# Waterproof metal-gear steering servo, standard size

**Who and why**
- Owners of radio-controlled cars who need a spare steering servo. They drive in rain, mud and dust, and strip plastic gears in crashes.

**Performance at 6 V**
- Stall torque 15 kg·cm (1.47 N·m).
- 60° in 0.18 s without load.
- Holds 2 kg on a 25 mm horn for good.
- 180° of commanded travel, with end stops that survive stall.

**Size and mass**
- At most 32 mm below the mounting face and 18 mm above it.
- At most 65 g with lead and plug.

**Must fit**
- Chassis cut-out 41 x 20.5 mm, or two posts.
- Four Ø4.5 mm holes on 48.5 x 10 mm, open to the ear tips. Shaft 10.1 mm from the near end of the body.
- Standard horns: 25 teeth, Ø5.9 mm, M3 screw.
- Receiver: 4.8 to 6 V, pulses of 500 to 2,500 µs, three-pin JR plug at 2.54 mm pitch, 3 A per contact. The receiver may be 250 mm away.

**Environment and service**
- IP65.
- Steering duty: short peaks at stall, long spells of light load.
- The owner can change worn gears with a hand screwdriver.

**Volume**
- 30,000 a year.

**Shop and suppliers**
- Circuit assembly, stamping, sheet work, die casting, turning, milling, gear cutting, sintering, label printing, plastic and rubber moulding, heat treatment, plating and the usual catalogue parts.

---

## What the steering asks

The output must give 1.47 N·m at stall and turn at 60° in 0.18 s, or 55.6 rpm. On a 25 mm horn, stall is 59 N at the rod. The lasting load is 2 kg on the same arm, 0.49 N·m. A blocked wheel and the end stops bring the full stall load. A crash can exceed it for an instant, which the brass teeth bear only up to 1.2 times stall.

## One motor, a narrow choice of ratio

The body is about 20 mm wide, which leaves room for a motor of Ø15.5 x 18 mm. I choose a brushed one with 9.5 mN·m and 3.1 A at stall on 6 V, and 14,600 rpm free.

Speed allows at most 14,600 / 55.6 = 263:1. For torque, the lead, plug and bridge add up to 0.2 Ω and a thermal switch 0.01 Ω to the winding's 1.94 Ω. The motor then stalls at 6 / 2.15 = 2.8 A, inside the plug's 3 A, and gives 9.5 x 1.94 / 2.15 = 8.57 mN·m. With a gear efficiency of 70%, it needs 1.47 / (0.00857 x 0.7) = 245:1. I take 247:1.

Holding 0.49 N·m needs at most 0.49 / 247 = 2 mN·m, or 0.65 A. That is 0.65² x 1.94 = 0.8 W in the winding. Stall is 15 W, so the controller must cut the drive to a fifth after 2 s blocked, or above 70 °C. Should it fail to, the thermal switch on the motor opens at 85 °C.

## Folding four stages into 38 mm

Three equal stages would need 6.3:1 each. A last pinion of 11 teeth in module 0.5 would then drive a wheel about 35 mm across, in a room 17.5 mm wide. So there are four stages: 9:49, 11:49, 10:35 and 11:32.

In a row, their centre distances add up to 37.45 mm. With the end gears' radii that is 47.7 mm, against 37.9 mm inside. I fold the train: the first and third gears turn independently on one centre pin, and the second gear stands over the motor. Motor and output axes are then 19.45 mm apart.

The fold puts the second pin only 0.3 mm from the motor's axis, so it cannot stand in the deck. A plastic bridge over the motor pinion carries it, and the second wheel is a bell whose hollow hub covers the bridge. A motor lying flat would avoid this, but would need a crown or bevel stage.

## Teeth that see 184 N

The last mesh carries 1.47 / 0.008 = 184 N. It has module 0.5, 25° flanks and 4.2 mm of face. The third mesh has module 0.4 and 2.4 mm; the first two have module 0.3.

The pinions turn most and run on the pins, so the three compound ones are case-hardened 16MnCr5. The wheels are brass. I estimate 260 and 250 MPa at the roots of the output and third wheels at stall, against a yield of 310. That is above brass's fatigue strength, so stall is for moments and the gears are wearing parts.

All gears are hobbed from turned blanks. Three hobs cut all eight, where sintering would need a press tool for each. The compound pinions have their teeth turned down to stubs at one end, which bite into the wheels like a knurl.

The three compound gears run on hardened Ø2 pins. The centre pin puts about 160 N on its upper seat. Bare, that is 50 MPa on the nylon; a brass bush of Ø3.6 x 1.7 mm brings it to 26 MPa.

## Holding the output shaft

The output gear is one piece of brass: wheel, journal and spline. Its weakest section in torsion, the Ø5.1 neck round the M3 thread, has 1,470 / 22.9 mm³ = 64 MPa of shear. Brass yields at about 0.58 x 310 = 180, so a separate steel shaft isn't needed.

Two ball bearings hold it, their middles 8.45 mm apart. With the rod at the height of the spline tip, the upper one (6 x 10 x 2.5) sees 59 x 15.6 / 8.45 = 109 N from the horn and 53 N from the mesh: about 160 N of its static 218. Against an end stop it sees about 190 N. The lower one (5 x 11 x 3) sees about 200 of 282 N.

The lower bearing lies inside the output gear, on a hollow post of the deck. This leaves the potentiometer's place free below: its shaft passes through the post, and its split blade, 1.88 mm thick, springs into a 1.8 mm slot without play. The post bends with 200 N x 1.5 mm / 9.8 mm³ = 31 MPa.

A hardened pin in the wheel, 6 mm off axis, meets lugs in the top case at 95° either way. That is 245 N, and about 85 MPa in the lug's round seat.

## A case in three pieces

The middle piece carries motor, potentiometer and gear deck; the top closes the gears and has the ears; the bottom closes the electronics. With two pieces, gears and wiring could not both be reached from their own side.

Glass-filled nylon, PA6-GF30, breaks at about 100 MPa when moist, against 85 in the lugs; warm, it bears less. Die-cast aluminium with the same walls would add about 13 g and break the 65 g limit. All three are injection moulded with 0.5° of draft. The notch for the lead opens at a seam, so it needs no slide.

Four 1.7 x 32 mm screws go in from below and clamp the three pieces.

## Eight ways in for water

There are two case joints, four screws, the shaft and the lead. Each joint has a rubber gasket, 1.25 mm high in a room of 1.0, round a spigot that runs unbroken past the screws. Each screw has a ring under its flange. A 0.8 mm ring seals the shaft above the upper bearing, squeezed to 0.63. A moulded grommet fills the notch. Silicone is to seal the ribbon in it, but isn't in the model yet. The pins' upper seats are blind.

## Wires and board

The board lies beside the motor, where it adds nothing to the height. Two pegs hold it, and the cover traps it with 0.05 mm of play. Its bridge is four 12 A transistors. Two wires go to the motor and three to the potentiometer, with a loop so that the board lifts out. The red motor wire ends at the thermal switch, 5.5 x 2.8 x 1 mm, which is glued to the motor's rear end; a short wire links it to the motor's tag. The three-core lead is about 300 mm long. No wire crosses a moving joint.

## Order of assembly and service

Each wheel overlaps the one below, which sets the sequence. The first gear goes in 0.5 mm aside and slides under the bridge, then the centre pin drops through it. The motor, with the thermal switch glued on, comes from below with adhesive. The second gear, output gear and third gear follow, then gasket and top case. The potentiometer is keyed into the output gear and glued where its shaft centres it. Lead, grommet, board, cover and screws close the servo.

For service, the four screws free the top case, and the output gear and the three compound gears lift out by hand. The motor pinion stays with the motor.

## Check against the brief

- **Stall torque 15 kg·cm:** 0.00857 x 247 x 0.7 = 1.48 N·m, thermal switch included. The margin is under 1%, or about 0.015 Ω, which the motor plug asked for below can use up; to be worked out again with it and tested on a torque stand. The 70% is a guess: at 69% the torque is missed, and the motor must give more within the plug's 3 A.
- **0.18 s/60°:** needs 13,700 of the motor's 14,600 rpm, which leaves 6% for friction; to be tested.
- **2 kg on 25 mm for good:** 0.8 W at most. The winding should run about 50 K over the air; to be tested. If the motor's end got as hot, the thermal switch would open in air above 85 - 50 = 35 °C and the steering would go limp until it cools. The end should stay cooler than the winding; how much has to be tested in hot air. Lifting that load without pause is outside the duty.
- **180° and stops:** met for travel, with stops at ±95°. The lugs at stall are to be tested, moist and warm; if they give, the stop pin must be thicker.
- **Height:** met for the body, 28.3 mm below the ears and 16.2 mm above their underside. The lead, once it leaves through the cover, must bend within the 32 mm too; see the cut-out.
- **65 g:** 58 g estimated; to be weighed.
- **Holes, shaft position, horn, plug pattern:** met, with four open Ø4.5 holes on 48.5 x 10, the shaft 20.1 - 10 = 10.1 mm from the body's end at the ears, 25 teeth on Ø5.9 with M3, and three contacts at 2.54.
- **3 A per contact:** 2.8 to 2.9 A at stall. A winding at the low end of its tolerance could use up that margin; to be tested, and the motor's order must ask for at least 6 / 3 - 0.21 = 1.79 Ω.
- **Supply and pulses:** to be tested, once the controller's firmware is written.
- **Cut-out 41 x 20.5:** the body, 40.6 x 20.2, fits, and so do posts that leave the grommet its 8.6 mm of width. Missed for a plain closed cut-out: the grommet stands 4.5 mm out. The hole needs a notch 9 wide and 2 deep, and the soft nose has to be worked through it. Before release, the lead must leave through the bottom cover instead, from a grommet flush with it. Of the 32 - 28.3 = 3.7 mm free there, its 1.6 mm cores leave a tight 2.1 mm for the inside radius of their bend; whether they stand that has to be tested. The grommet's inner lip and the cores' way to the board, which lies only 2.2 mm over the cover's floor, have to be worked out.
- **Lead, 250 mm:** met, about 300.
- **IP65:** to be tested.
- **30,000 a year:** not shown. Machine time for 240,000 hobbed gears has to be worked out, and a supplier found for the specially wound motor.
- **Gear change:** met with one screwdriver for the output gear and the three compound gears, if the spares come with their pressed-in parts. Missed for the motor pinion, which is pressed onto a glued-in motor. Before release, the cover must clamp the motor in place of the glue, and its wires must plug into the board, so that motor and pinion come out as one spare. What stops the motor from turning has to be worked out.

Three weak spots stay open. Brass flanks bed in under stall; how many stalls they last has to be tested. In a crash no clutch limits the load, and at 310 / 260 = 1.2 times stall the output wheel's teeth yield: the last two wheels must be steel, or the buyer must fit a servo saver. On a 15 mm horn the upper bearing reaches about 230 N, past its static 218: it must be larger, or the buyer must keep to horns of 17 mm and more. The buyer has still to be asked. The thermal cut-back depends on firmware still to be written. That alone I don't accept, as 15 W in a blocked motor can start a fire: the thermal switch breaks the motor's current without firmware. The winding heats faster than the motor's end, so whether 85 °C there comes soon enough has to be tested. None of the changes asked for before release is in the model yet: it still has the lead leaving through the notch at the seam and a glued-in motor without a plug.

design.py (build123d, millimetres) builds the pieces and their assembly, and ends with product, the parts list, where each made piece names the folder of its shop programs. Its other words: bodies: what moves as one, the first standing still; joins: how the copies of a body hold; joints: a tree, each at 0 in the pose drawn; stops: copies that meet at the end of a range; couples: gears, screws, belts and cables; cables: drawn only; order: each copy with the way it comes from, and how far; show: about six seconds of the product at work; stands: false if it is held, hung or bolted down; mounted: what a wall, door or bench holds; part_of: the larger machine; yearly: how many are made in a year; spec: the ratings, loads, sizes and flows of such a product; drives: what moves each axis; tools: tool points with their payload. Part 1 of 2:

FILE: design.py
"""Standard-size waterproof metal-gear servo, 15 kg cm at 6 V.

The case pieces share one frame: X along the case, Y across it, Z up the output shaft from the base.
"""
from collections import namedtuple
from math import acos, cos, pi, radians, sin, tan

from build123d import *


# Case
CASE_L, CASE_W, CASE_R = 40.6, 20.2, 1.2  # at the lower seam
DRAFT = 0.5
LOWER_SEAM, UPPER_SEAM, SEAM_BREAK = 6.3, 27.6, 0.15
WALL, FLOOR, INSIDE_R = 1.2, 1.4, 0.4
SPIGOT_L, SPIGOT_W, SPIGOT_R, SPIGOT_H, SPIGOT_WALL, SPIGOT_PLAY = 37.8, 17.4, 1.5, 1.2, 0.95, 0.05
GUIDE_X, GUIDE_L, GUIDE_H, GUIDE_LEAD_IN = 13.3, 3, 3.4, 0.5  # tongues that clock the top case before the gear pins enter it
GASKET_W, GASKET_H, GLAND_W, GLAND_H, GROOVE = 0.5, 1.25, 0.75, 1.0, 0.6  # gaskets hug the spigots, squeezed by a fifth
LEAD_IN, CLEAR = 0.3, 0.2  # CLEAR lies between pieces that must not touch
SCREW_X, SCREW_Y, SCREW_D, SCREW_L, SCREW_THREAD_L, SCREW_PITCH = 17.3, 7.1, 1.7, 32, 8, 0.64
SCREW_HEAD_D, SCREW_HEAD_H, SCREW_CLEAR, SCREW_PILOT, POST_R = 3, 1.2, 1.9, 1.4, 2.1
FLANGE_D, FLANGE_T, FLANGE_ROOM_D = 4.5, 0.35, 4.8  # the screw's flange bears on 9 mm2, with 15 MPa at 0.06 N m
NOTCH, NOTCH_DEPTH, BASE_CHAMFER = 4.4, 1.7, 0.8
SCREW_CORD, SCREW_RING_SEAT_D, SCREW_RING_SEAT_DEPTH = 0.5, 2.9, 0.4

# Top case
ROOF, ROOF_R = 37.8, 0.5
NOSE_X, NOSE_Z = -17.2, 35.8
SHOULDER_X, SHOULDER_Z = 5.3, 34.7
PAD_FROM, PAD_TO, PAD_W, PAD_TOP, PAD_RAMP = 0.8, 12.6, 17.8, 38.8, 45
PLINTH_FROM, PLINTH_TOP, BUMP_D = -0.8, 38.1, 5.2
LABEL_X, LABEL_L, LABEL_W, LABEL_R, LABEL_RECESS, FILM = 6.8, 10.4, 16.6, 0.5, 0.15, 0.1
STICKER_D, STICKER_Y, STICKER_Z = 9.5, -2, 5.6
BOSS_FOOT_D, BOSS_D, BOSS_Z, RIM_D, BOSS_TOP, BOSS_BLEND = 15, 11.6, 39.9, 10, 40.4, 1.2
EAR_Z, EAR_T, EAR_SPAN, EAR_W, EAR_R, EAR_BLEND = 28.3, 2, 54.8, 17.8, 0.5, 0.6
HOLE_PITCH_X, HOLE_PITCH_Y, HOLE_D, SLOT_W = 48.5, 10, 4.5, 2.4  # standard servo mounting pattern
RIB_T, RIB_H, RIB_END, RIB_R = 1.4, 1.6, 26.5, 0.4

# Gear train, 247:1. Teeth, bores, pins, thrust faces and the shaft ring run in 0.5 g of synthetic lithium grease, NLGI 2.
# At stall the last two brass wheels have 250 and 260 MPa at the root, notch included, under the yield of 310.
# Their flanks then bear 1140 MPa and bed in: stall is a peak for moments, and the gears lift out to be changed.
Teeth = namedtuple("Teeth", "module count shift angle topping", defaults=[0])  # topping: turned off the tips
MOTOR_PINION, FIRST_WHEEL = Teeth(0.3, 9, 0.45, 20, 0.02), Teeth(0.3, 49, -0.45, 20)  # in the finest module that is hobbed
FIRST_PINION, SECOND_WHEEL = Teeth(0.3, 11, 0.4, 20, 0.02), Teeth(0.3, 49, -0.4, 20)
SECOND_PINION, THIRD_WHEEL = Teeth(0.4, 10, 0.2, 25, 0.02), Teeth(0.4, 35, -0.2, 25)
THIRD_PINION, OUTPUT_WHEEL = Teeth(0.5, 11, 0.1, 25), Teeth(0.5, 32, -0.1, 25)
BACKLASH, END_PLAY = 0.015, 0.1
OUTPUT_X = -10
CENTRE_X = OUTPUT_X + OUTPUT_WHEEL.module * (OUTPUT_WHEEL.count + THIRD_PINION.count) / 2
SECOND_X = CENTRE_X + SECOND_WHEEL.module * (SECOND_WHEEL.count + FIRST_PINION.count) / 2
MOTOR_X = CENTRE_X + FIRST_WHEEL.module * (FIRST_WHEEL.count + MOTOR_PINION.count) / 2
DECK, GEAR_ROOM = 26, 0.25
PIN_D, CENTRE_PIN_L, SECOND_PIN_L, PIN_TOP = 2, 14, 9, 37.7  # the centre pin bends with 520 MPa at stall
PIN_BORE, BUSH_BORE, PIN_GRIP = 2.03, 2.01, 0.02  # reamed in pinions and bushes; interference of the second pin in the bridge
BUSH_D, BUSH_L, BUSH_Z, BUSH_BOSS_D, BUSH_GRIP = 3.6, 1.7, 36.1, 5.6, 0.03
PRESS, EDGE = 0.06, 0.1  # interference of the pinions' tooth stubs in the wheels; edge break on small turned pieces
FIRST_PRESS = 0.03  # lighter on the thin-walled first pinion, so that its bore stays free on the pin
FIRST_Z, FIRST_FACE, FIRST_HUB_D, FIRST_HUB_H, FIRST_SEAT, FIRST_PINION_FACE = 26.05, 0.8, 5, 0.2, 3, 1.9
FIRST_ASIDE = 0.5  # the first gear goes down so far toward the output, and slides under the second pin's seat
SECOND_Z, SECOND_FACE, SECOND_SEAT, SECOND_PINION_FACE = 27.45, 1.2, 3.5, 2.85
BELL_D, BELL_H, BELL_BORE, BELL_DEPTH = 9.6, 5.7, 7.6, 4
THIRD_Z, THIRD_FACE, THIRD_SEAT, THIRD_PINION_FACE, THIRD_PROUD = 29, 2.4, 5, 4.5, 0.1
MOTOR_PINION_Z, MOTOR_PINION_FACE, KNURL_D, KNURL_ROOT_D, KNURL_L, KNURL_RIDGES = 24.9, 2.5, 1.59, 1.515, 2.2, 8
BRIDGE_D, BRIDGE_Z, BRIDGE_BOSS_D, BRIDGE_TOP, BRIDGE_RIB_H = 6.8, 27.8, 4.2, 31.4, 1.1

# Output gear, heights from its underside
OUTPUT_Z, OUTPUT_HUB_D, OUTPUT_HUB_H, OUTPUT_FACE = 27.4, 14, 1.6, 4.2
COLLAR_D, COLLAR_TOP = 6.5, 8.6
JOURNAL_TOP, NECK_D, SPLINE_L, OUTPUT_H = 13.3, 5.1, 3.1, 17.1
SEAL_LEAD_IN, SEAL_LEAD_ANGLE = 0.2, 20  # the journal's cone that opens the shaft ring
SPLINE_TEETH, SPLINE_D, SPLINE_ROOT_D, SPLINE_LAND = 25, 5.9, 5.4, 0.1  # 25T servo spline, V teeth
HORN_SCREW_D, HORN_TAP_DRILL, HORN_THREAD_DEPTH, HORN_HOLE_DEPTH = 3, 2.5, 6, 7.5  # for the M3 horn screw
RELIEF_D, RELIEF_DEPTH, KEY_L, KEY_W, KEY_TOP = 8, 0.3, 4.4, 1.8, 6.1
STOP_R, STOP_D, STOP_L, STOP_TOP, STOP_BORE = 6, 2, 5, 35.8, 1.984
LUG_Z, LUG_WRAP, LUG_RADIAL, LUG_BACK, LUG_CORE_D, LUG_CORE_AT = 33.6, 0.3, (4.7, 9.7), (3.6, 8.3), 2.2, (7.6, 3.5)  # 245 N at stall
TRAVEL = 95  # each way to the stops
# At stall on a 25 mm horn the MR106 above carries 160 N of its static 218, and the L-1150 below 200 N of its 282.
Bearing = namedtuple("Bearing", "bore outside width race")
UPPER_BEARING, LOWER_BEARING = Bearing(6, 10, 2.5, 0.5), Bearing(5, 11, 3, 0.8)
SHAFT_CORD, SHAFT_RING_SEAT_D, SHAFT_RING_SEAT_H, SHAFT_HOLE = 0.8, 7.25, 1.0, 6.3
ABUTMENT_D, ABUTMENT_H = 8.8, 0.1  # the top case's shoulder meets the outer ring only
POST_FOOT_D, POST_BORE, DECK_RIB_PITCH, DECK_RIB_H = 6.2, 3.3, 3.6, 1.1
BEARING_GRIP, RING_GRIP = 0.04, 0.012  # interference of the outer rings in plastic and in brass
POST_SLIP, JOURNAL_SLIP = 0.02, 0.01  # play of the inner rings, which slide on by hand

# Motor, potentiometer and board
MOTOR_D, MOTOR_L, MOTOR_FACE, MOTOR_NOSE_D, MOTOR_NOSE_H, MOTOR_SHAFT_D, MOTOR_PLAY = 15.5, 18, 22.8, 4.5, 1.5, 1.5, 0.05
MOTOR_R, MOTOR_END_GAP, MOTOR_TAG_Y, MOTOR_TAG_H, CRADLE_Z, CRADLE_TO, RIB = 0.5, 0.4, 5.5, 1.8, 14, 6, 1.0
TAG_T, TAG_W, UNIT_PLAY = 0.3, 1.2, 0.05  # solder tags; play inside the bought units
SWITCH_L, SWITCH_W, SWITCH_T, SWITCH_STRIP, SWITCH_ANGLE = 5.5, 2.8, 1, 1.7, 150  # thermal switch on the motor's rear end, beside a tag
POT_SIDE, POT_H, POT_R, POT_SHAFT_D, POT_SHAFT_IN = 11, 5, 1, 3, 4
POT_FLATS, POT_SLIT_W, POT_SLIT_L = 1.88, 0.5, 4  # the split plastic blade springs into the output gear's slot
POT_TAG_X, POT_TAG_PITCH, POT_TAG_H, POT_POCKET_H, POT_FLOAT = -6, 2.5, 2, 3, 0.15  # it centres itself before the glue sets
BOARD_FROM, BOARD_TO, BOARD_W, BOARD_Z, BOARD_T, BOARD_CUT_X, BOARD_CUT_Y = -17.7, 1.2, 15, 3.6, 0.8, -14.9, 4.7
BOARD_R, LEAD_HOLE, MOTOR_HOLE, POT_HOLE = 1, 1.0, 0.8, 0.6
FINGER_XS, FINGER_YS, FINGER_T, LEDGE_Y, BOARD_PLAY = (-10.5, -0.3), (5.9, 5.1), 1.6, 6.8, 0.05  # four fingers over four ledges trap the board
PEG_D, PEG_L, PEG_Y, PEG_HOLE = 1.1, 1.3, 6, 1.0  # two square pegs crush their corners into its holes
LEAD_PAD_X, LEAD_PAD_PITCH, MOTOR_PAD_X, MOTOR_PAD_Y = -12.5, 2.3, -0.6, 3.5
POT_PAD_X, POT_PAD_Y, POT_PAD_PITCH = -6, 6.4, 1.8

# Lead, grommet and plug. A closed chassis cut-out of 41 x 20.5 takes a notch, 9 wide and 2 deep, to pass the grommet.
CORE_D, MOTOR_WIRE_D, POT_WIRE_D, POT_LOOP = 1.6, 0.9, 0.7, 6  # motor and potentiometer wires
EXIT_W, EXIT_H, EXIT_R, GROMMET_SQUEEZE, GROMMET_BORE, GROMMET_WAIST = 7, 5.4, 1, 0.25, 1.35, 0.9
GROMMET_FLANGE_W, GROMMET_FLANGE_T, GROMMET_NOSE_W, GROMMET_NOSE_H, GROMMET_NOSE_L = 8.6, 1.1, 6.8, 3.8, 3.4
PLUG_L, PLUG_W, PLUG_T, PLUG_PITCH, PLUG_GRIP_L, HEADER_PIN = 14.5, 7.8, 2.6, 2.54, 4.5, 0.64  # JR servo plug, for a 2.54 pin header
PLUG_NOSE, PLUG_MOUTH, PLUG_KEY, PLUG_GRIP_H = 1, 1, 0.5, 0.3
WINDOW_FROM, WINDOW_L, LATCH_L, CONTACT, CONTACT_L, CRIMP_L = 3.7, 2.4, 3, 1.9, 12, 4  # inside the housing

SLOPE = tan(radians(DRAFT))
TOP_L, TOP_W = (size - 2 * SLOPE * (UPPER_SEAM - LOWER_SEAM) for size in (CASE_L, CASE_W))
ROOM_L, ROOM_W, ROOM_R = SPIGOT_L + 2 * SPIGOT_PLAY, SPIGOT_W + 2 * SPIGOT_PLAY, SPIGOT_R + SPIGOT_PLAY
DECK_UNDER = DECK - FLOOR
CEILING = ROOF - WALL
UPPER_BEARING_Z = OUTPUT_Z + COLLAR_TOP + END_PLAY
SHAFT_RING_TOP = UPPER_BEARING_Z + UPPER_BEARING.width + SHAFT_RING_SEAT_H
JOURNAL_D, BEARING_SEAT_D = UPPER_BEARING.bore - JOURNAL_SLIP, LOWER_BEARING.outside - RING_GRIP
SEAL_LEAD_L = SEAL_LEAD_IN / tan(radians(SEAL_LEAD_ANGLE))
STOP_FLOOR = STOP_TOP - STOP_L - OUTPUT_Z
LEAD_Z = LOWER_SEAM + EXIT_H / 2
FIRST_SEAT_L, SECOND_SEAT_L, THIRD_SEAT_L = FIRST_HUB_H + FIRST_FACE, BELL_H - BELL_DEPTH, THIRD_FACE + THIRD_PROUD
PINS = [(CENTRE_X, 0), (SECOND_X, 0)]
PEGS = [(FINGER_XS[-1], side * PEG_Y) for side in (1, -1)]
LEAD_PADS = [(LEAD_PAD_X, core * LEAD_PAD_PITCH) for core in (-1, 0, 1)]
MOTOR_PADS = [(MOTOR_PAD_X, side * MOTOR_PAD_Y) for side in (1, -1)]
POT_PADS = [(POT_PAD_X + tag * POT_PAD_PITCH, POT_PAD_Y) for tag in (-1, 0, 1)]
CORNERS = [(x, y) for x in (-SCREW_X, SCREW_X) for y in (-SCREW_Y, SCREW_Y)]
ON_BASE = (Align.CENTER, Align.CENTER, Align.MIN)
HANGING = (Align.CENTER, Align.CENTER, Align.MAX)


def level(z):
    return Plane.XY.offset(z)


def root_radius(teeth):
    return teeth.module * (teeth.count / 2 - 1.25 + teeth.shift)


def tip_radius(teeth):
    return teeth.module * (teeth.count / 2 + 1 + teeth.shift) - teeth.topping


def polar(radius, angle):
    return radius * cos(angle), radius * sin(angle)


def toothed(teeth, z):
    """Involute outline with rounded roots at height z, one tooth on +X."""
    module, count, shift, angle, _ = teeth
    pressure = radians(angle)
    pitch = module * count / 2
    base, tip, root = pitch * cos(pressure), tip_radius(teeth), root_radius(teeth)
    foot = root + module / 4
    start = max(base, foot)
    half = (pi / 2 + 2 * shift * tan(pressure)) / count - BACKLASH / (2 * pitch) + tan(pressure) - pressure
    radii = [start + (tip - start) * (step / 4) ** 1.5 for step in range(5)]
    flank = [(r, half - tan(acos(base / r)) + acos(base / r)) for r in radii]
    step, heel = 2 * pi / count, flank[0][1]
    rising, falling = ([polar(r, side * a) for r, a in flank] for side in (-1, 1))
    with BuildLine() as tooth:
        Spline(rising)
        ThreePointArc(rising[-1], (tip, 0), falling[-1])
        Spline(falling)
        if start > foot:
            Line(polar(foot, -heel), rising[0])
            Line(polar(foot, heel), falling[0])
        ThreePointArc(polar(foot, heel), polar(root, step / 2), polar(foot, step - heel))
    with BuildSketch(level(z)) as outline:
        make_face([place * edge for place in PolarLocations(0, count).local_locations for edge in tooth.edges()])
    return outline.sketch


def spline_outline(grow=0):
    """The corners of the V serration, one tooth on +X; with grow, its flanks run on so far beyond the tips."""
    pitch, root, tip = 2 * pi / SPLINE_TEETH, SPLINE_ROOT_D / 2, SPLINE_D / 2
    foot, head = (pitch - SPLINE_LAND / root) / 2, SPLINE_LAND / tip / 2
    head -= (foot - head) * grow / (tip - root)
    tooth = [(root, -foot), (tip + grow, -head), (tip + grow, head), (root, foot)]
    return [polar(r, n * pitch + a) for n in range(SPLINE_TEETH) for r, a in tooth]


def section(points, plane=Plane.XZ):
    """A closed polygon on an upright plane, to revolve or to extrude."""
    with BuildSketch(plane) as sketch:
        with BuildLine():
            Polyline(*points, close=True)
        make_face()
    return sketch.sketch


def upright(x, y=0):
    return Plane(origin=(x, y, 0), x_dir=(1, 0, 0), z_dir=(0, -1, 0))


def axis_at(x, y=0):
    return Axis((x, y, 0), (0, 0, 1))


def roof_waste(drop):
    """What lies over the roof line (nose, flat, shoulder), lowered by drop."""
    end = TOP_L / 2
    nose = NOSE_Z - (ROOF - NOSE_Z) / (end + NOSE_X)
    shoulder = SHOULDER_Z - (ROOF - SHOULDER_Z) / (end - SHOULDER_X)
    line = [(-end - 1, nose), (NOSE_X, ROOF), (SHOULDER_X, ROOF), (end + 1, shoulder), (end + 1, ROOF + 5), (-end - 1, ROOF + 5)]
    return section([(x, z - drop) for x, z in line])


def roof_rim(block):
    """The edges where the roof meets the walls."""
    roof = [face for face in block.faces() if face.normal_at().Z > 0.5]
    return [edge for face in roof for edge in face.edges() if sum(edge in other.edges() for other in roof) == 1]


def drafted(length, width, radius, start, end, at=((0, 0),), draft=DRAFT):
    """Blocks of that size at the height start, narrowing by the draft toward the height end."""
    with BuildPart() as blocks:
        with BuildSketch(level(start)):
            with Locations(*at):
                if radius == length / 2 == width / 2:
                    Circle(radius)
                elif radius:
                    RectangleRounded(length, width, radius)
                else:
                    Rectangle(length, width)
        extrude(amount=abs(end - start), taper=draft)
        if end < start:
            mirror(about=level(start), mode=Mode.REPLACE)
    return blocks.part


def peg(diameter, start, end, at, draft=DRAFT):
    return drafted(diameter, diameter, diameter / 2, start, end, at, draft)


def corner_posts(start, end, radius=POST_R, reach=5):
    """The four screw posts, filled out into the corners."""
    middles = [(x + reach * x / SCREW_X, y + reach * y / SCREW_Y) for x, y in CORNERS]
    return drafted(2 * (radius + reach), 2 * (radius + reach), radius, start, end, middles)


def seat(diameter, mouth, bottom, at, lead_in=LEAD_IN):
    """A straight bore from the height mouth to the height bottom, with its lead-in."""
    way, r = (1 if bottom > mouth else -1), diameter / 2
    points = [(0, mouth), (r + lead_in, mouth), (r, mouth + way * lead_in), (r, bottom), (0, bottom)]
    with BuildPart() as bores:
        for x, y in at:
            revolve(section(points, upright(x, y)), axis_at(x, y))
    return bores.part


def gland(seam):
    """The room of a gasket round a spigot: a groove below the seam and a rebate above it."""
    with BuildPart() as room:
        with BuildSketch(level(seam - GROOVE)):
            RectangleRounded(SPIGOT_L + 2 * GLAND_W, SPIGOT_W + 2 * GLAND_W, SPIGOT_R + GLAND_W)
            RectangleRounded(SPIGOT_L, SPIGOT_W, SPIGOT_R, mode=Mode.SUBTRACT)
        extrude(amount=GLAND_H)
    return room.part


def spigot(seam):
    """The locating lip. It runs unbroken round the screws, and is the gasket's inner wall."""
    with BuildPart() as lip:
        with BuildSketch(level(seam)):
            RectangleRounded(SPIGOT_L, SPIGOT_W, SPIGOT_R)
        extrude(amount=SPIGOT_H)
        chamfer(lip.edges().group_by(Axis.Z)[-1], LEAD_IN)
    return lip.part


def guide_tongues():
    """The upper spigot carried on upward at both sides of the second gear."""
    outer, inner, top = SPIGOT_W / 2, SPIGOT_W / 2 - SPIGOT_WALL, UPPER_SEAM + GUIDE_H
    foot, lean = UPPER_SEAM + SPIGOT_H - LEAD_IN, SLOPE * (GUIDE_H - SPIGOT_H)
    profile = [(inner, foot), (outer, foot), (outer - lean, top - 2 * GUIDE_LEAD_IN), (outer - GUIDE_LEAD_IN, top), (inner + lean, top)]
    with BuildPart() as tongues:
        extrude(section(profile, Plane.YZ.offset(GUIDE_X)), amount=GUIDE_L / 2, both=True)
        mirror(about=Plane.XZ)
    return tongues.part


def label_pad(inset=0):
    """The raised pad with its ramp, or with an inset the hollow under it."""
    foot, top, lean = SHOULDER_Z - 2, PAD_TOP - inset, 2
    edge = PAD_TO - inset * tan(radians(PAD_RAMP / 2))
    run = (top - foot) / tan(radians(PAD_RAMP))
    spread = (top - foot) * tan(radians(lean))
    with BuildPart() as pad:
        add(drafted(TOP_L / 2, PAD_W - 2 * inset + 2 * spread, 0, foot, top, [(PAD_FROM + inset - spread + TOP_L / 4, 0)], lean))
        extrude(section([(edge, top), (edge + run, foot), (TOP_L, foot), (TOP_L, top)]), amount=CASE_W, both=True, mode=Mode.SUBTRACT)
        if not inset:
            fillet([edge for edge in pad.edges() if edge.center().Z > foot + 1], LEAD_IN)
    return pad.part


def stop_lugs():
    """Two cored wedges that lean on the side walls, each with a round seat for the stop pin; the bearing passes between them."""
    (inner, outer), (short, long), face = LUG_RADIAL, LUG_BACK, STOP_D / 2 - LUG_WRAP
    with BuildPart() as lugs:
        with BuildSketch(level(LUG_Z)):
            with Locations(Pos(OUTPUT_X, 0) * Rot(0, 0, 180 - TRAVEL)):
                Polygon((inner, -face), (inner, -short), (outer, -long), (outer, -face), align=None)
                with Locations((STOP_R, 0)):
                    Circle(STOP_D / 2, mode=Mode.SUBTRACT)
                with Locations((LUG_CORE_AT[0], -LUG_CORE_AT[1])):
                    Circle(LUG_CORE_D / 2, mode=Mode.SUBTRACT)
            with Locations((OUTPUT_X, 0)):
                Circle(UPPER_BEARING.outside / 2 + EDGE, mode=Mode.SUBTRACT)
        extrude(amount=ROOF - LUG_Z)
        mirror(about=Plane.XZ)
    return lugs.part


def gear_room():
    """The inside of the top case: screw posts, stop lugs, bearing boss and bush bosses stand into it."""
    with BuildPart() as room:
        add(drafted(ROOM_L, ROOM_W, ROOM_R, UPPER_SEAM, ROOF))
        extrude(roof_waste(WALL), amount=CASE_W, both=True, mode=Mode.SUBTRACT)
        fillet(roof_rim(room.part), INSIDE_R)
        add(label_pad(FLOOR) & drafted(ROOM_L - 2, ROOM_W, 0, UPPER_SEAM, PAD_TOP))
        sweep_of_gear = peg(2 * (tip_radius(OUTPUT_WHEEL) + GEAR_ROOM), UPPER_SEAM, ROOF, [(OUTPUT_X, 0)])
        add(corner_posts(ROOF, UPPER_SEAM + SPIGOT_H) - sweep_of_gear, mode=Mode.SUBTRACT)
        add(stop_lugs(), mode=Mode.SUBTRACT)
        add(peg(UPPER_BEARING.outside + 2 * WALL, ROOF, UPPER_BEARING_Z, [(OUTPUT_X, 0)]), mode=Mode.SUBTRACT)
        add(peg(BUSH_BOSS_D, PAD_TOP, BUSH_Z, PINS), mode=Mode.SUBTRACT)
    return room.part


def ear_stiffeners():
    """The cove at the root of each ear, and the rib along it."""
    ear_top, wall, root = EAR_Z + EAR_T, TOP_L / 2 - EDGE, TOP_L / 2 - WALL / 2
    with BuildPart() as stiffeners:
        extrude(section([(root, EAR_Z), (RIB_END, EAR_Z), (RIB_END, ear_top), (root, ear_top + RIB_H)]), amount=RIB_T / 2, both=True)
        fillet(stiffeners.edges().sort_by(SortBy.LENGTH)[-2:], RIB_R)
        with BuildSketch(Plane.XZ):
            with Locations((root, ear_top)):
                Rectangle(wall + EAR_BLEND - root, EAR_BLEND, align=Align.MIN)
            with Locations((wall + EAR_BLEND, ear_top + EAR_BLEND)):
                Circle(EAR_BLEND, mode=Mode.SUBTRACT)
        extrude(amount=EAR_W / 2, both=True)
        mirror(about=Plane.YZ)
    return stiffeners.part


def make_top_case():
    with BuildPart() as case:
        # Shell with its nose and shoulder
        add(drafted(TOP_L, TOP_W, CASE_R, EAR_Z, ROOF))
        extrude(roof_waste(0), amount=CASE_W, both=True, mode=Mode.SUBTRACT)
        fillet(roof_rim(case.part), ROOF_R)
        with BuildSketch(level(UPPER_SEAM)):
            RectangleRounded(TOP_L, TOP_W, CASE_R)
        extrude(amount=EAR_Z - UPPER_SEAM)
        chamfer(case.edges().group_by(Axis.Z)[0], SEAM_BREAK)
        # Shaft boss, blended into the roof and the nose
        flare, sunk = (BOSS_FOOT_D - BOSS_D) / 2 / (BOSS_Z - ROOF), ROOF - NOSE_Z
        boss = [(0, NOSE_Z), (BOSS_FOOT_D / 2 + flare * sunk, NOSE_Z), (BOSS_D / 2, BOSS_Z), (RIM_D / 2, BOSS_Z), (RIM_D / 2 - LEAD_IN, BOSS_TOP), (0, BOSS_TOP)]
        revolve(section(boss, upright(OUTPUT_X)), axis_at(OUTPUT_X))
        cone = case.faces().filter_by(GeomType.CONE).filter_by(lambda face: face.center().Z > NOSE_Z).sort_by(SortBy.AREA)[-1]
        fillet([edge for edge in cone.edges() if edge.center().Z < ROOF + EDGE], BOSS_BLEND)
        # Label pad, its plinth and the bump over the centre pin
        add(label_pad())
        add(drafted(2 * (PAD_FROM - PLINTH_FROM), PAD_W, LEAD_IN, ROOF, PLINTH_TOP, [(PAD_FROM, 0)]))
        add(peg(BUMP_D, ROOF, PAD_TOP, [(CENTRE_X, 0)], draft=10))
        with Locations((LABEL_X, 0, PAD_TOP)):
            Box(LABEL_L + 2 * FILM, LABEL_W + 2 * FILM, LABEL_RECESS, align=HANGING, mode=Mode.SUBTRACT)
        # Mounting ears with open slots, blended roots and rounded ribs
        with BuildSketch(level(EAR_Z)):
            RectangleRounded(EAR_SPAN, EAR_W, EAR_R)
            with GridLocations(HOLE_PITCH_X, HOLE_PITCH_Y, 2, 2):
                Circle(HOLE_D / 2, mode=Mode.SUBTRACT)
            with GridLocations(HOLE_PITCH_X + HOLE_D, HOLE_PITCH_Y, 2, 2):
                Rectangle(HOLE_D, SLOT_W, mode=Mode.SUBTRACT)
        extrude(amount=EAR_T)
        add(ear_stiffeners())
        # Inside: seats of the bearing, shaft ring and bushes, and pilot holes
        add(gear_room(), mode=Mode.SUBTRACT)
        add(gland(UPPER_SEAM), mode=Mode.SUBTRACT)
        shoulder = UPPER_BEARING_Z + UPPER_BEARING.width
        add(seat(UPPER_BEARING.outside - BEARING_GRIP, UPPER_BEARING_Z, shoulder, [(OUTPUT_X, 0)]), mode=Mode.SUBTRACT)
        add(seat(SHAFT_RING_SEAT_D, shoulder, SHAFT_RING_TOP, [(OUTPUT_X, 0)]), mode=Mode.SUBTRACT)
        with Locations((OUTPUT_X, 0, shoulder)):
            Cylinder(ABUTMENT_D / 2, ABUTMENT_H, align=ON_BASE, mode=Mode.SUBTRACT)
            Cylinder(SHAFT_HOLE / 2, BOSS_TOP - shoulder, align=ON_BASE, mode=Mode.SUBTRACT)
        add(seat(BUSH_D - BUSH_GRIP, BUSH_Z, BUSH_Z + BUSH_L, PINS), mode=Mode.SUBTRACT)
        for end, floor in ((-SCREW_X, CEILING - LEAD_IN), (SCREW_X, NOTCH_DEPTH + SCREW_L + 2 * LEAD_IN)):
            add(seat(SCREW_PILOT, UPPER_SEAM + SPIGOT_H, floor, [(end, -SCREW_Y), (end, SCREW_Y)]), mode=Mode.SUBTRACT)
    return case.part


def gear_well():
    """The sunk gear deck, with the ribbed bearing post and the bridge over the motor pinion standing on it."""
    top, wheel = UPPER_SEAM + SPIGOT_H, tip_radius(FIRST_WHEEL)
    with BuildPart() as well:
        add(drafted(SPIGOT_L - 2 * SPIGOT_WALL, SPIGOT_W - 2 * SPIGOT_WALL, SPIGOT_R, top, DECK))
        fillet(well.edges().group_by(Axis.Z)[0], LEAD_IN)
        add(corner_posts(DECK, top, radius=POST_R), mode=Mode.SUBTRACT)
    with BuildPart() as bridge:
        add(peg(BRIDGE_D, DECK, BRIDGE_Z + WALL, [(SECOND_X, 0)]))
        with BuildSketch(level(DECK)):
            with Locations((CENTRE_X, 0)):
                Circle(wheel + 2 * GEAR_ROOM + RIB)
            with Locations((SECOND_X, 0)):
                Rectangle(2 * (SECOND_X - CENTRE_X - 3 * RIB), SPIGOT_W - SPIGOT_WALL, mode=Mode.INTERSECT)
        extrude(amount=BRIDGE_RIB_H)
        with Locations((CENTRE_X, 0, DECK)):
            Cylinder(wheel + 2 * GEAR_ROOM, BRIDGE_TOP - DECK, align=ON_BASE, mode=Mode.SUBTRACT)
        add(peg(BRIDGE_BOSS_D, BRIDGE_Z, BRIDGE_TOP, [(SECOND_X, 0)]))
    journal, post_top = (LOWER_BEARING.bore - POST_SLIP) / 2, OUTPUT_Z + LOWER_BEARING.width
    post = [(0, DECK), (POST_FOOT_D / 2, DECK), (POST_FOOT_D / 2, OUTPUT_Z), (journal, OUTPUT_Z),
            (journal, post_top - LEAD_IN), (journal - LEAD_IN, post_top), (0, post_top)]
    with BuildPart() as standing:
        add(bridge.part)
        revolve(section(post, upright(OUTPUT_X)), axis_at(OUTPUT_X))
        add(drafted(RIB, SPIGOT_W - SPIGOT_WALL, 0, DECK, DECK + DECK_RIB_H, [(OUTPUT_X + side * DECK_RIB_PITCH / 2, 0) for side in (1, -1)]))
        with Locations((CENTRE_X - FIRST_ASIDE, 0, DECK)):
            Cylinder(wheel + CLEAR, BRIDGE_TOP - DECK, align=ON_BASE, mode=Mode.SUBTRACT)
    return well.part, standing.part


def motor_room():
    """The inside of the middle case under the deck: screw posts, motor cradle and potentiometer pocket stand into it."""
    post_foot, can = LOWER_SEAM + SPIGOT_H, MOTOR_D + 2 * MOTOR_PLAY
    with BuildPart() as cradle:
        add(peg(can + 2 * WALL, DECK_UNDER, CRADLE_Z, [(MOTOR_X, 0)]))
        add(drafted(2 * WALL, CASE_W, 0, DECK_UNDER, CRADLE_Z, [(CRADLE_TO - WALL / 2, 0)]))
        split(bisect_by=Plane(origin=(CRADLE_TO, 0, DECK_UNDER), z_dir=(-1, 0, SLOPE)))
        add(corner_posts(DECK_UNDER, post_foot, radius=POST_R + LEAD_IN))
        add(drafted(3 * WALL, WALL, 0, DECK_UNDER, CRADLE_Z, [(ROOM_L / 2 - WALL / 2, 0)]))
        add(peg(can + 2 * SLOPE * (MOTOR_FACE - LOWER_SEAM), LOWER_SEAM, DECK_UNDER, [(MOTOR_X, 0)]), mode=Mode.SUBTRACT)
    pocket, pocket_foot = POT_SIDE + 2 * POT_FLOAT, DECK_UNDER - POT_POCKET_H
    with BuildPart() as room:
        add(drafted(ROOM_L, ROOM_W, ROOM_R, LOWER_SEAM, DECK_UNDER))
        fillet(room.edges().group_by(Axis.Z)[-1], INSIDE_R)
        add(cradle.part, mode=Mode.SUBTRACT)
        add(peg(MOTOR_NOSE_D + 2 * WALL, DECK_UNDER, MOTOR_FACE, [(MOTOR_X, 0)]), mode=Mode.SUBTRACT)
        add(peg(BUSH_BOSS_D, DECK_UNDER, MOTOR_FACE, [(CENTRE_X, 0)]), mode=Mode.SUBTRACT)
        add(drafted(pocket + 2 * RIB, pocket + 2 * RIB, RIB, DECK_UNDER, pocket_foot, [(OUTPUT_X, 0)]), mode=Mode.SUBTRACT)
        with Locations((OUTPUT_X, 0, DECK_UNDER)):
            Box(pocket, pocket, POT_POCKET_H, align=HANGING)
    return room.part


def lead_exit(grow=0):
    """The notch in the end wall for the grommet, on a plane square to the lead."""
    with BuildSketch(Plane.YZ.offset(-CASE_L / 2)) as notch:
        with Locations((0, LOWER_SEAM)):
            Rectangle(EXIT_W + 2 * grow, EXIT_H + grow, align=(Align.CENTER, Align.MIN))
        fillet(notch.vertices().group_by(Axis.Y)[-1], EXIT_R + grow)
    return notch.sketch


def make_middle_case():
    well, standing = gear_well()
    with BuildPart() as case:
        add(drafted(CASE_L, CASE_W, CASE_R + SLOPE * (UPPER_SEAM - LOWER_SEAM), LOWER_SEAM, UPPER_SEAM))
        chamfer(case.edges().group_by(Axis.Z)[0], SEAM_BREAK)
        extrude(lead_exit(), amount=2 * WALL, both=True, mode=Mode.SUBTRACT)
        # Joints and gear deck
        add(spigot(UPPER_SEAM))
        add([gland(LOWER_SEAM), gland(UPPER_SEAM)], mode=Mode.SUBTRACT)
        add(well, mode=Mode.SUBTRACT)
        add([standing, guide_tongues()])
        add(motor_room(), mode=Mode.SUBTRACT)
        # Ribs whose fingers and pegs seat the board
        rib_foot, board_top = LOWER_SEAM + SPIGOT_H + CLEAR, BOARD_Z + BOARD_T
        narrowed, in_wall = SLOPE * (DECK_UNDER - rib_foot), ROOM_W / 2 + RIB / 2
        outer = SPIGOT_W / 2 - SPIGOT_WALL - CLEAR
        for x, y in zip(FINGER_XS, FINGER_YS):
            add(drafted(FINGER_T, in_wall - y, 0, DECK_UNDER, rib_foot, [(x, side * (in_wall + y) / 2) for side in (1, -1)]))
            add(drafted(FINGER_T - 2 * narrowed, outer - y - narrowed, 0, rib_foot, board_top, [(x, side * (outer + y + narrowed) / 2) for side in (1, -1)]))
        with BuildSketch(level(board_top)):
            with Locations(*PEGS):
                RegularPolygon(PEG_D / 2, 4, rotation=45)
        extrude(amount=-PEG_L)
        chamfer(case.edges().group_by(Axis.Z)[0], CLEAR)
        # Bores
        add(seat(MOTOR_NOSE_D + MOTOR_PLAY, MOTOR_FACE, BRIDGE_Z, [(MOTOR_X, 0)]), mode=Mode.SUBTRACT)
        add(seat(PIN_D - PIN_GRIP, BRIDGE_TOP, PIN_TOP - SECOND_PIN_L, [(SECOND_X, 0)]), mode=Mode.SUBTRACT)
        add(seat(BUSH_D - BUSH_GRIP, DECK, DECK - BUSH_L, [(CENTRE_X, 0)]), mode=Mode.SUBTRACT)
        add(seat(PIN_D + EDGE, DECK - BUSH_L, PIN_TOP - CENTRE_PIN_L - END_PLAY, [(CENTRE_X, 0)], EDGE), mode=Mode.SUBTRACT)
        add(seat(POST_BORE, DECK_UNDER, OUTPUT_Z + LOWER_BEARING.width, [(OUTPUT_X, 0)]), mode=Mode.SUBTRACT)
        add(peg(SCREW_CLEAR + 2 * SLOPE * (UPPER_SEAM - LOWER_SEAM), LOWER_SEAM + SPIGOT_H, UPPER_SEAM + SPIGOT_H, CORNERS), mode=Mode.SUBTRACT)
    return case.part


def make_bottom_cover():
    top = LOWER_SEAM + SPIGOT_H
    inner_l, inner_w = SPIGOT_L - 2 * SPIGOT_WALL, SPIGOT_W - 2 * SPIGOT_WALL
    with BuildPart() as room:
        add(drafted(inner_l, inner_w, SPIGOT_R, top, FLOOR))
        fillet(room.edges().group_by(Axis.Z)[0], INSIDE_R)
        add(drafted(inner_l + 2 * LEAD_IN, inner_w + 2 * LEAD_IN, SPIGOT_R + LEAD_IN, top, top - 2 * LEAD_IN, draft=30))
        add(peg(MOTOR_D + 2 * CLEAR, top, FLOOR, [(MOTOR_X, 0)]))
        add(corner_posts(FLOOR, top, radius=POST_R), mode=Mode.SUBTRACT)
        add(corner_posts(FLOOR, NOTCH_DEPTH + FLOOR, radius=FLANGE_ROOM_D / 2 + RIB), mode=Mode.SUBTRACT)
        for side in (1, -1):
            add(drafted(RIB, 2 * RIB, 0, FLOOR, BOARD_Z - BOARD_PLAY, [(x, side * (LEDGE_Y + RIB)) for x in FINGER_XS]), mode=Mode.SUBTRACT)
        with BuildSketch(level(FLOOR)):
            with Locations((MOTOR_X, 0)):
                Circle(MOTOR_NOSE_D / 2 + RIB / 2 + RIB)
                Circle(MOTOR_NOSE_D / 2 + RIB / 2, mode=Mode.SUBTRACT)
        extrude(amount=MOTOR_FACE - MOTOR_L - MOTOR_END_GAP - FLOOR, taper=DRAFT, mode=Mode.SUBTRACT)
    with BuildPart() as cover:
        add(drafted(CASE_L, CASE_W, CASE_R + SLOPE * (UPPER_SEAM - LOWER_SEAM), LOWER_SEAM, 0))
        chamfer(cover.edges().group_by(Axis.Z)[0], BASE_CHAMFER)
        # Corner notches for the screw heads
        with BuildSketch():
            with GridLocations(CASE_L, CASE_W, 2, 2):
                Rectangle(2 * NOTCH, 2 * NOTCH)
            with Locations(*CORNERS):
                Circle(FLANGE_ROOM_D / 2)
        extrude(amount=NOTCH_DEPTH, mode=Mode.SUBTRACT)
        # Lower joint, inside and screw holes
        add(spigot(LOWER_SEAM))
        add(gland(LOWER_SEAM), mode=Mode.SUBTRACT)
        add(room.part, mode=Mode.SUBTRACT)
        with Locations(*[(x, y, NOTCH_DEPTH) for x, y in CORNERS]):
            Cylinder(SCREW_RING_SEAT_D / 2, SCREW_RING_SEAT_DEPTH, align=ON_BASE, mode=Mode.SUBTRACT)
            Cylinder(SCREW_CLEAR / 2, top, align=ON_BASE, mode=Mode.SUBTRACT)
    return cover.part


def grommet_way(start, end):
    """The three-lobed way of the ribbon between two values of x."""
    with BuildPart() as lobes:
        with BuildSketch(Plane.YZ.offset(start)):
            with Locations(*[(core * CORE_D, LEAD_Z) for core in (-1, 0, 1)]):
                Circle(GROMMET_BORE / 2)
            with Locations((0, LEAD_Z)):
                Rectangle(2 * CORE_D, GROMMET_WAIST)
        extrude(amount=end - start)
    return lobes.part


def make_grommet():
    outside, inside = -CASE_L / 2, -ROOM_L / 2
    flange_top = LOWER_SEAM + EXIT_H + (GROMMET_FLANGE_W - EXIT_W) / 2
    with BuildPart() as grommet:
        extrude(lead_exit(GROMMET_SQUEEZE), amount=inside - outside)
        for face, way, foot in ((outside, -1, LOWER_SEAM), (inside, 1, LOWER_SEAM + SPIGOT_H)):
            with BuildSketch(Plane.YZ.offset(face)):
                with Locations((0, (foot + flange_top) / 2)):
                    RectangleRounded(GROMMET_FLANGE_W, flange_top - foot, EXIT_R / 2)
            extrude(amount=way * GROMMET_FLANGE_T)
        with BuildSketch(Plane.YZ.offset(outside - GROMMET_FLANGE_T)):
            with Locations((0, LEAD_Z)):
                RectangleRounded(GROMMET_NOSE_W, GROMMET_NOSE_H, EXIT_R)
        extrude(amount=-GROMMET_NOSE_L)
        add(grommet_way(-CASE_L, 0), mode=Mode.SUBTRACT)
        add(gland(LOWER_SEAM), mode=Mode.SUBTRACT)
    return grommet.part


def make_output_gear():
    with BuildPart() as gear:
        extrude(toothed(OUTPUT_WHEEL, OUTPUT_HUB_H), amount=OUTPUT_FACE)
        with BuildSketch(level(OUTPUT_H - SPLINE_L)):
            Polygon(*spline_outline(), align=None)
        extrude(amount=SPLINE_L)
        tip = SPLINE_D / 2
        revolve(section([(tip - LEAD_IN, OUTPUT_H), (tip + EDGE, OUTPUT_H), (tip + EDGE, OUTPUT_H - LEAD_IN - EDGE)]), mode=Mode.SUBTRACT)
        hub, collar, journal, neck, rim = OUTPUT_HUB_D / 2, COLLAR_D / 2, JOURNAL_D / 2, NECK_D / 2, 2 * EDGE
        revolve(section([(0, 0), (hub - rim, 0), (hub, rim), (hub, OUTPUT_HUB_H), (collar, OUTPUT_HUB_H), (collar, COLLAR_TOP), (journal, COLLAR_TOP),
                         (journal, JOURNAL_TOP - SEAL_LEAD_L), (journal - SEAL_LEAD_IN, JOURNAL_TOP), (neck, JOURNAL_TOP),
                         (neck, OUTPUT_H - SPLINE_L), (0, OUTPUT_H - SPLINE_L)]))
        add(seat(HORN_SCREW_D, OUTPUT_H, OUTPUT_H - HORN_THREAD_DEPTH, [(0, 0)], EDGE), mode=Mode.SUBTRACT)
        core, floor = HORN_TAP_DRILL / 2, OUTPUT_H - HORN_HOLE_DEPTH
        revolve(section([(0, OUTPUT_H), (core, OUTPUT_H), (core, floor), (0, floor - core / tan(radians(59)))]), mode=Mode.SUBTRACT)
        # Bearing seat, slot for the potentiometer and hole of the stop pin
        add(seat(BEARING_SEAT_D, 0, LOWER_BEARING.width, [(0, 0)]), mode=Mode.SUBTRACT)
        Cylinder(RELIEF_D / 2, LOWER_BEARING.width + RELIEF_DEPTH, align=ON_BASE, mode=Mode.SUBTRACT)
        with BuildSketch():
            SlotOverall(KEY_L, KEY_W)
        extrude(amount=KEY_TOP, mode=Mode.SUBTRACT)
        with BuildSketch(level(LOWER_BEARING.width + RELIEF_DEPTH)):
            SlotOverall(KEY_L + 2 * LEAD_IN, KEY_W + 2 * LEAD_IN)
        extrude(amount=LEAD_IN, taper=45, mode=Mode.SUBTRACT)
        add(seat(STOP_BORE, OUTPUT_HUB_H + OUTPUT_FACE, STOP_FLOOR, [(-STOP_R, 0)], EDGE), mode=Mode.SUBTRACT)
    return gear.part


def make_first_wheel():
    with BuildPart() as wheel:
        Cylinder(FIRST_HUB_D / 2, FIRST_HUB_H, align=ON_BASE)
        extrude(toothed(FIRST_WHEEL, FIRST_HUB_H), amount=FIRST_FACE)
        add(seat(FIRST_SEAT, FIRST_HUB_H + FIRST_FACE, 0, [(0, 0)], EDGE), mode=Mode.SUBTRACT)
    return wheel.part


def make_second_wheel():
    with BuildPart() as wheel:
        Cylinder(BELL_D / 2, BELL_H, align=ON_BASE)
        chamfer(wheel.edges().sort_by(Axis.Z)[-1], LEAD_IN)
        extrude(toothed(SECOND_WHEEL, 0), amount=SECOND_FACE)
        add(seat(BELL_BORE, 0, BELL_DEPTH, [(0, 0)]), mode=Mode.SUBTRACT)
        add(seat(SECOND_SEAT, BELL_H, BELL_DEPTH, [(0, 0)], EDGE), mode=Mode.SUBTRACT)
    return wheel.part


def make_third_wheel():
    with BuildPart() as wheel:
        extrude(toothed(THIRD_WHEEL, 0), amount=THIRD_FACE)
        add(seat(THIRD_SEAT, 0, THIRD_FACE, [(0, 0)], EDGE), mode=Mode.SUBTRACT)
    return wheel.part


def pinion(teeth, face, seat_d, seat_l, press=PRESS):
    """A pinion whose teeth are turned down to stubs at one end; these bite into its wheel like a knurl."""
    seat_r, tip = (seat_d + press) / 2, tip_radius(teeth) + EDGE
    with BuildPart() as part:
        extrude(toothed(teeth, 0), amount=seat_l + face)
        revolve(section([(seat_r - EDGE, 0), (seat_r, EDGE), (seat_r, seat_l), (tip, seat_l), (tip, 0)]), mode=Mode.SUBTRACT)
        add([seat(PIN_BORE, end, seat_l, [(0, 0)], EDGE / 2) for end in (0, seat_l + face)], mode=Mode.SUBTRACT)
    return part.part


def make_first_pinion():
    return pinion(FIRST_PINION, FIRST_PINION_FACE, FIRST_SEAT, FIRST_SEAT_L, FIRST_PRESS)


def make_second_pinion():
    return pinion(SECOND_PINION, SECOND_PINION_FACE, SECOND_SEAT, SECOND_SEAT_L)


def make_third_pinion():
    return pinion(THIRD_PINION, THIRD_PINION_FACE, THIRD_SEAT, THIRD_SEAT_L)


def make_motor_pinion():
    with BuildPart() as part:
        extrude(toothed(MOTOR_PINION, 0), amount=MOTOR_PINION_FACE)
        add(seat(MOTOR_SHAFT_D, 0, MOTOR_PINION_FACE, [(0, 0)], EDGE), mode=Mode.SUBTRACT)
    return part.part


def make_pin_bush():
    with BuildPart() as bush:
        Cylinder(BUSH_D / 2, BUSH_L, align=ON_BASE)
        chamfer(bush.edges().filter_by(GeomType.CIRCLE), EDGE)
        add(seat(BUSH_BORE, BUSH_L, 0, [(0, 0)]), mode=Mode.SUBTRACT)
    return bush.part


def board_outline():
    side = BOARD_W / 2
    half = [(BOARD_TO, side), (BOARD_CUT_X, side), (BOARD_CUT_X, BOARD_CUT_Y), (BOARD_FROM, BOARD_CUT_Y)]
    return half + [(x, -y) for x, y in reversed(half)]


def make_control_board():
    with BuildPart() as board:
        with BuildSketch() as outline:
            Polygon(*board_outline(), align=None)
            fillet(outline.vertices(), BOARD_R)
            for pads, hole in ((LEAD_PADS, LEAD_HOLE), (MOTOR_PADS, MOTOR_HOLE), (POT_PADS, POT_HOLE), (PEGS, PEG_HOLE)):
                with Locations(*pads):
                    Circle(hole / 2, mode=Mode.SUBTRACT)
        extrude(amount=BOARD_T)
    return board.part


def make_label():
    with BuildPart() as label:
        with BuildSketch():
            RectangleRounded(LABEL_L, LABEL_W, LABEL_R)
        extrude(amount=FILM)
    return label.part


def make_seal_sticker():
    with BuildPart() as sticker:
        with BuildSketch():
            Circle(STICKER_D / 2)
        extrude(amount=FILM)
    return sticker.part


# Bought parts
def make_motor_can():
    """The front face lies at z = 0."""
    with BuildPart() as can:
        Cylinder(MOTOR_D / 2, MOTOR_L, align=HANGING)
        fillet(can.edges().filter_by(GeomType.CIRCLE), MOTOR_R)
        Cylinder(MOTOR_NOSE_D / 2, MOTOR_NOSE_H, align=ON_BASE)
        Cylinder(MOTOR_NOSE_D / 2, MOTOR_L + MOTOR_NOSE_H, align=HANGING)
        with Locations(*[(0, side * MOTOR_TAG_Y, -MOTOR_L) for side in (1, -1)]):
            Box(TAG_T, TAG_W, MOTOR_TAG_H, align=HANGING)
        with Locations((0, 0, MOTOR_NOSE_H)):
            Cylinder((MOTOR_SHAFT_D + UNIT_PLAY) / 2, MOTOR_L + MOTOR_NOSE_H, align=HANGING, mode=Mode.SUBTRACT)
    return can.part


def make_motor_shaft():
    with BuildPart() as shaft:
        with Locations((0, 0, -MOTOR_L)):
            Cylinder(MOTOR_SHAFT_D / 2, MOTOR_L + MOTOR_PINION_Z + MOTOR_PINION_FACE - MOTOR_FACE, align=ON_BASE)
        chamfer(shaft.edges().sort_by(Axis.Z)[-1], EDGE)
        with BuildSketch(level(MOTOR_PINION_Z - MOTOR_FACE)):
            Circle(KNURL_ROOT_D / 2)
            with PolarLocations(KNURL_D / 2 - EDGE, KNURL_RIDGES):
                RegularPolygon(EDGE, 4)
        extrude(amount=KNURL_L)
    return shaft.part


def make_thermal_switch():
    """The motor's rear end lies at z = 0, its axis at x = 0; a solder strip leaves each end."""
    with BuildPart() as switch:
        with Locations((MOTOR_TAG_Y, 0, 0)):
            Box(SWITCH_W, SWITCH_L, SWITCH_T, align=HANGING)
        with Locations((MOTOR_TAG_Y, 0, TAG_T - SWITCH_T)):
            Box(TAG_W, SWITCH_L + 2 * SWITCH_STRIP, TAG_T, align=HANGING)
    return switch.part


def make_pot_body():
    """The face that lies on the deck is at z = 0."""
    with BuildPart() as body:
        with BuildSketch():
            RectangleRounded(POT_SIDE, POT_SIDE, POT_R)
        extrude(amount=-POT_H)
        chamfer(body.edges().group_by(Axis.Z)[-1], LEAD_IN)
        with Locations(*[(POT_TAG_X - OUTPUT_X, tag * POT_TAG_PITCH, -POT_H) for tag in (-1, 0, 1)]):
            Box(TAG_T, TAG_W, POT_TAG_H, align=HANGING)
        Cylinder((POT_SHAFT_D + UNIT_PLAY) / 2, POT_SHAFT_IN, align=HANGING, mode=Mode.SUBTRACT)
    return body.part


def make_pot_shaft():
    flats_from, top = OUTPUT_Z + LOWER_BEARING.width - DECK_UNDER, OUTPUT_Z + KEY_TOP - LEAD_IN - DECK_UNDER
    with BuildPart() as shaft:
        with Locations((0, 0, -POT_SHAFT_IN)):
            Cylinder(POT_SHAFT_D / 2, top + POT_SHAFT_IN, align=ON_BASE)
        with Locations(*[(0, side * (POT_FLATS + POT_SHAFT_D) / 2, flats_from) for side in (1, -1)]):
            Box(POT_SHAFT_D, POT_SHAFT_D, top, align=ON_BASE, mode=Mode.SUBTRACT)
        chamfer(shaft.edges().group_by(Axis.Z)[-1], LEAD_IN)
        with Locations((0, 0, top)):
            Box(2 * POT_SHAFT_D, POT_SLIT_W, POT_SLIT_L, align=HANGING, mode=Mode.SUBTRACT)
    return shaft.part


def make_inner_ring(bearing):
    with BuildPart() as ring:
        Cylinder(bearing.bore / 2 + bearing.race, bearing.width, align=ON_BASE)
        Cylinder(bearing.bore / 2, bearing.width, align=ON_BASE, mode=Mode.SUBTRACT)
    return ring.part


def make_outer_ring(bearing):
    """The outer ring with the caged balls."""
    outside, top = bearing.outside / 2, bearing.width
    cage, race = bearing.bore / 2 + bearing.race + UNIT_PLAY, outside - bearing.race
    with BuildPart() as ring:
        revolve(section([(cage, LEAD_IN), (race, LEAD_IN), (race, 0), (outside - EDGE, 0), (outside, EDGE), (outside, top - EDGE),
                         (outside - EDGE, top), (race, top), (race, top - LEAD_IN), (cage, top - LEAD_IN)]))
    return ring.part


def make_dowel(diameter, length):
    with BuildPart() as pin:
        Cylinder(diameter / 2, length, align=ON_BASE)
        chamfer(pin.edges().filter_by(GeomType.CIRCLE), diameter / 10)
    return pin.part


def make_case_screw():
    shank, head, flange = SCREW_D / 2, SCREW_HEAD_D / 2, FLANGE_D / 2
    with BuildPart() as screw:
        revolve(section([(0, -SCREW_L), (shank / 5, -SCREW_L), (shank, 0.8 * SCREW_D - SCREW_L), (shank, 0), (flange, 0), (flange, FLANGE_T),
                         (head, FLANGE_T), (head, SCREW_HEAD_H), (0, SCREW_HEAD_H)]))
        fillet(screw.edges().filter_by(GeomType.CIRCLE).sort_by(Axis.Z)[-1], SCREW_HEAD_H / 2)
        wing = [(-shank, SCREW_HEAD_H), (-shank / 3, SCREW_HEAD_H / 3), (shank / 3, SCREW_HEAD_H / 3), (shank, SCREW_HEAD_H)]
        for plane in (Plane.XZ, Plane.YZ):
            extrude(section(wing, plane), amount=shank / 4, both=True, mode=Mode.SUBTRACT)
    return screw.part


def make_o_ring(bore, cord):
    with BuildPart() as ring:
        Torus((bore + cord) / 2, cord / 2)
    return ring.part


def make_case_gasket():
    """A lathe-cut ring as it lies round a spigot, at its free height."""
    with BuildPart() as ring:
        with BuildSketch(level(GLAND_H / 2 - GROOVE)):
            RectangleRounded(SPIGOT_L + 2 * GASKET_W, SPIGOT_W + 2 * GASKET_W, SPIGOT_R + GASKET_W)
            RectangleRounded(SPIGOT_L, SPIGOT_W, SPIGOT_R, mode=Mode.SUBTRACT)
        extrude(amount=GASKET_H / 2, both=True)
    return ring.part

def make_plug_housing():
    """The wires enter at y = 0; the latch windows look up."""
    ways = [way * PLUG_PITCH for way in (-1, 0, 1)]
    window = PLUG_L - WINDOW_FROM - WINDOW_L
    with BuildPart() as plug:
        Box(PLUG_W, PLUG_L, PLUG_T, align=(Align.CENTER, Align.MIN, Align.CENTER))
        chamfer(plug.edges().filter_by(Axis.Y).group_by(Axis.Z)[0], PLUG_KEY)
        Box(PLUG_W, PLUG_GRIP_L, PLUG_T / 2 + PLUG_GRIP_H, align=(Align.CENTER, Align.MIN, Align.MAX))
        with Locations(*[(x, 0, 0) for x in ways]):
            Box(CONTACT, PLUG_L - PLUG_NOSE, CONTACT, align=(Align.CENTER, Align.MIN, Align.CENTER), mode=Mode.SUBTRACT)
            Box(PLUG_MOUTH, PLUG_L, PLUG_MOUTH, align=(Align.CENTER, Align.MIN, Align.CENTER), mode=Mode.SUBTRACT)
        with BuildSketch():
            with Locations(*[(x, window + (WINDOW_L - LATCH_L) / 2) for x in ways]):
                Rectangle(CONTACT + EDGE, WINDOW_L + LATCH_L)
            with Locations(*[(x, window - LATCH_L / 2) for x in ways]):
                Rectangle(CONTACT - 2 * LEAD_IN, LATCH_L, mode=Mode.SUBTRACT)
        extrude(amount=PLUG_T, mode=Mode.SUBTRACT)
    return plug.part


def make_plug_contact():
    with BuildPart() as contact:
        Box(CONTACT, CONTACT_L, CONTACT, align=(Align.CENTER, Align.MAX, Align.CENTER))
        Box(HEADER_PIN, CONTACT_L / 2, HEADER_PIN, align=(Align.CENTER, Align.MAX, Align.CENTER), mode=Mode.SUBTRACT)
        with BuildSketch(Plane.XZ.offset(CONTACT_L)):
            Circle(CORE_D / 2)
        extrude(amount=-CRIMP_L, mode=Mode.SUBTRACT)
    return contact.part


TIP = 7
EDGE_Y, EDGE_Z = TOP_W / 2 - SLOPE * (ROOF - ROOF_R - EAR_Z) - ROOF_R, ROOF - ROOF_R
LYING = Pos(0, 0, EDGE_Y * cos(radians(TIP)) + EDGE_Z * sin(radians(TIP)) + ROOF_R) * Rot(90 + TIP, 0, 0)
PLUG = LYING * Pos(-27.3, 6, 4.4) * Rot(-69, -28, 6)

# The middle core of the lead in the case's frame, from the grommet twice round the case to the plug.
# A second triple says where the signal core lies
LEAD_WAY = [
    ((-29.6, 1.2, 8.7), (-0.5, -0.5, 0.7)), ((-31.4, 5, 8.3), (-0.3, 0, 1)), (-29.8, 9, 8), (-25, 11.8, 7.7), (-19.8, 12.3, 7.5), (-14.3, 12, 7.9),
    (-8.4, 12, 8.9), (-2.5, 12, 9.9), (5.5, 11.8, 10.4), (13, 11.6, 10.4), (18.3, 11.4, 10.6), (22, 10.1, 11.1), (24.8, 7, 11.5), (26.7, 2, 12),
    (26.6, -3, 12.4), (24.3, -7.5, 12.6), (21, -10.3, 12.9), (15, -11, 13.5), (0, -10.9, 14.8), (-15, -11.1, 15.6), (-22, -11.1, 16),
    (-26.4, -8.6, 17.9), (-28, -4, 20.5), (-27.4, 2, 23.2), (-26.2, 7, 24.5), (-23.4, 10.8, 24.5), (-18, 12.4, 24), (-10.8, 12.6, 23.4),
    (-3.5, 12.6, 22.9), (9.3, 12.4, 22.8), (16.5, 12, 22.6), (21.6, 10.5, 22.7), (25.5, 7, 22.7), (27.9, 2, 22.5), (27.6, -3, 22.4),
    (24.9, -7.6, 21.8), (20.8, -10.4, 21.3), (14, -10.8, 21.1), (0, -10.8, 21.1), (-14, -10.8, 21), (-20.3, -10.4, 20.8),
    ((-23.8, -6.8, 18.9), (-0.3, 0.3, 1)), ((-25.5, -1.2, 15.2), (-1, 0.1, 0.6)), ((-26.5, 2.8, 12.6), (-1, -0.1, 0.2)), ((-27.2, 5.2, 9.4), (-1, -0.4, 0)),
]


def on_axis(x, z, teeth=None):
    """A place in the case; with teeth, the gear is turned half a tooth, to mesh with its wheel."""
    return LYING * Pos(x, 0, z) * Rot(0, 0, 180 / teeth.count if teeth else 0)


def point(x, y, z, frame=LYING):
    return list((frame * Pos(x, y, z)).position)


def way(x, y, z, frame=LYING):
    return list((frame * Pos(x, y, z)).position - frame.position)


def stop_at(place, heading, frame=LYING):
    return ["case", point(*place, frame), way(*Vector(heading).normalized(), frame)]


def lead_core(core, colour):
    """One core of the ribbon from its pad to its contact: 1 is the signal, 0 the supply, -1 ground."""
    nose = -CASE_L / 2 - GROMMET_FLANGE_T - GROMMET_NOSE_L
    through = [stop_at((LEAD_PAD_X, -core * LEAD_PAD_PITCH, BOARD_Z), (0, 0, 1))]
    through += [stop_at((x, -core * CORE_D, LEAD_Z), (-1, 0, 0)) for x in (-ROOM_L / 2 + GROMMET_FLANGE_T, nose)]
    rows = [row if len(row) == 2 else (row, (0, 0, 1)) for row in LEAD_WAY]
    middles = [Vector(nose, 0, LEAD_Z), *(Vector(middle) for middle, _ in rows), (LYING.inverse() * PLUG).position]
    places = [middles[0] + Vector(0, -core * CORE_D, 0)]
    for before, middle, after, (_, across) in zip(middles, middles[1:], middles[2:], rows):
        heading = (after - before).normalized()
        places.append(middle + (Vector(across) - heading * heading.dot(Vector(across))).normalized() * (core * CORE_D))
    places.append((LYING.inverse() * PLUG * Pos(-core * PLUG_PITCH, 0, 0)).position)
    through += [stop_at(place, (after - place).normalized() + (place - before).normalized()) for before, place, after in zip(places, places[1:], places[2:])]
    through += [stop_at((-core * PLUG_PITCH, y, 0), (0, 1, 0), PLUG) for y in (0, PLUG_L - PLUG_NOSE - CONTACT_L + CRIMP_L)]
    return {"d": CORE_D, "finish": colour, "through": through}
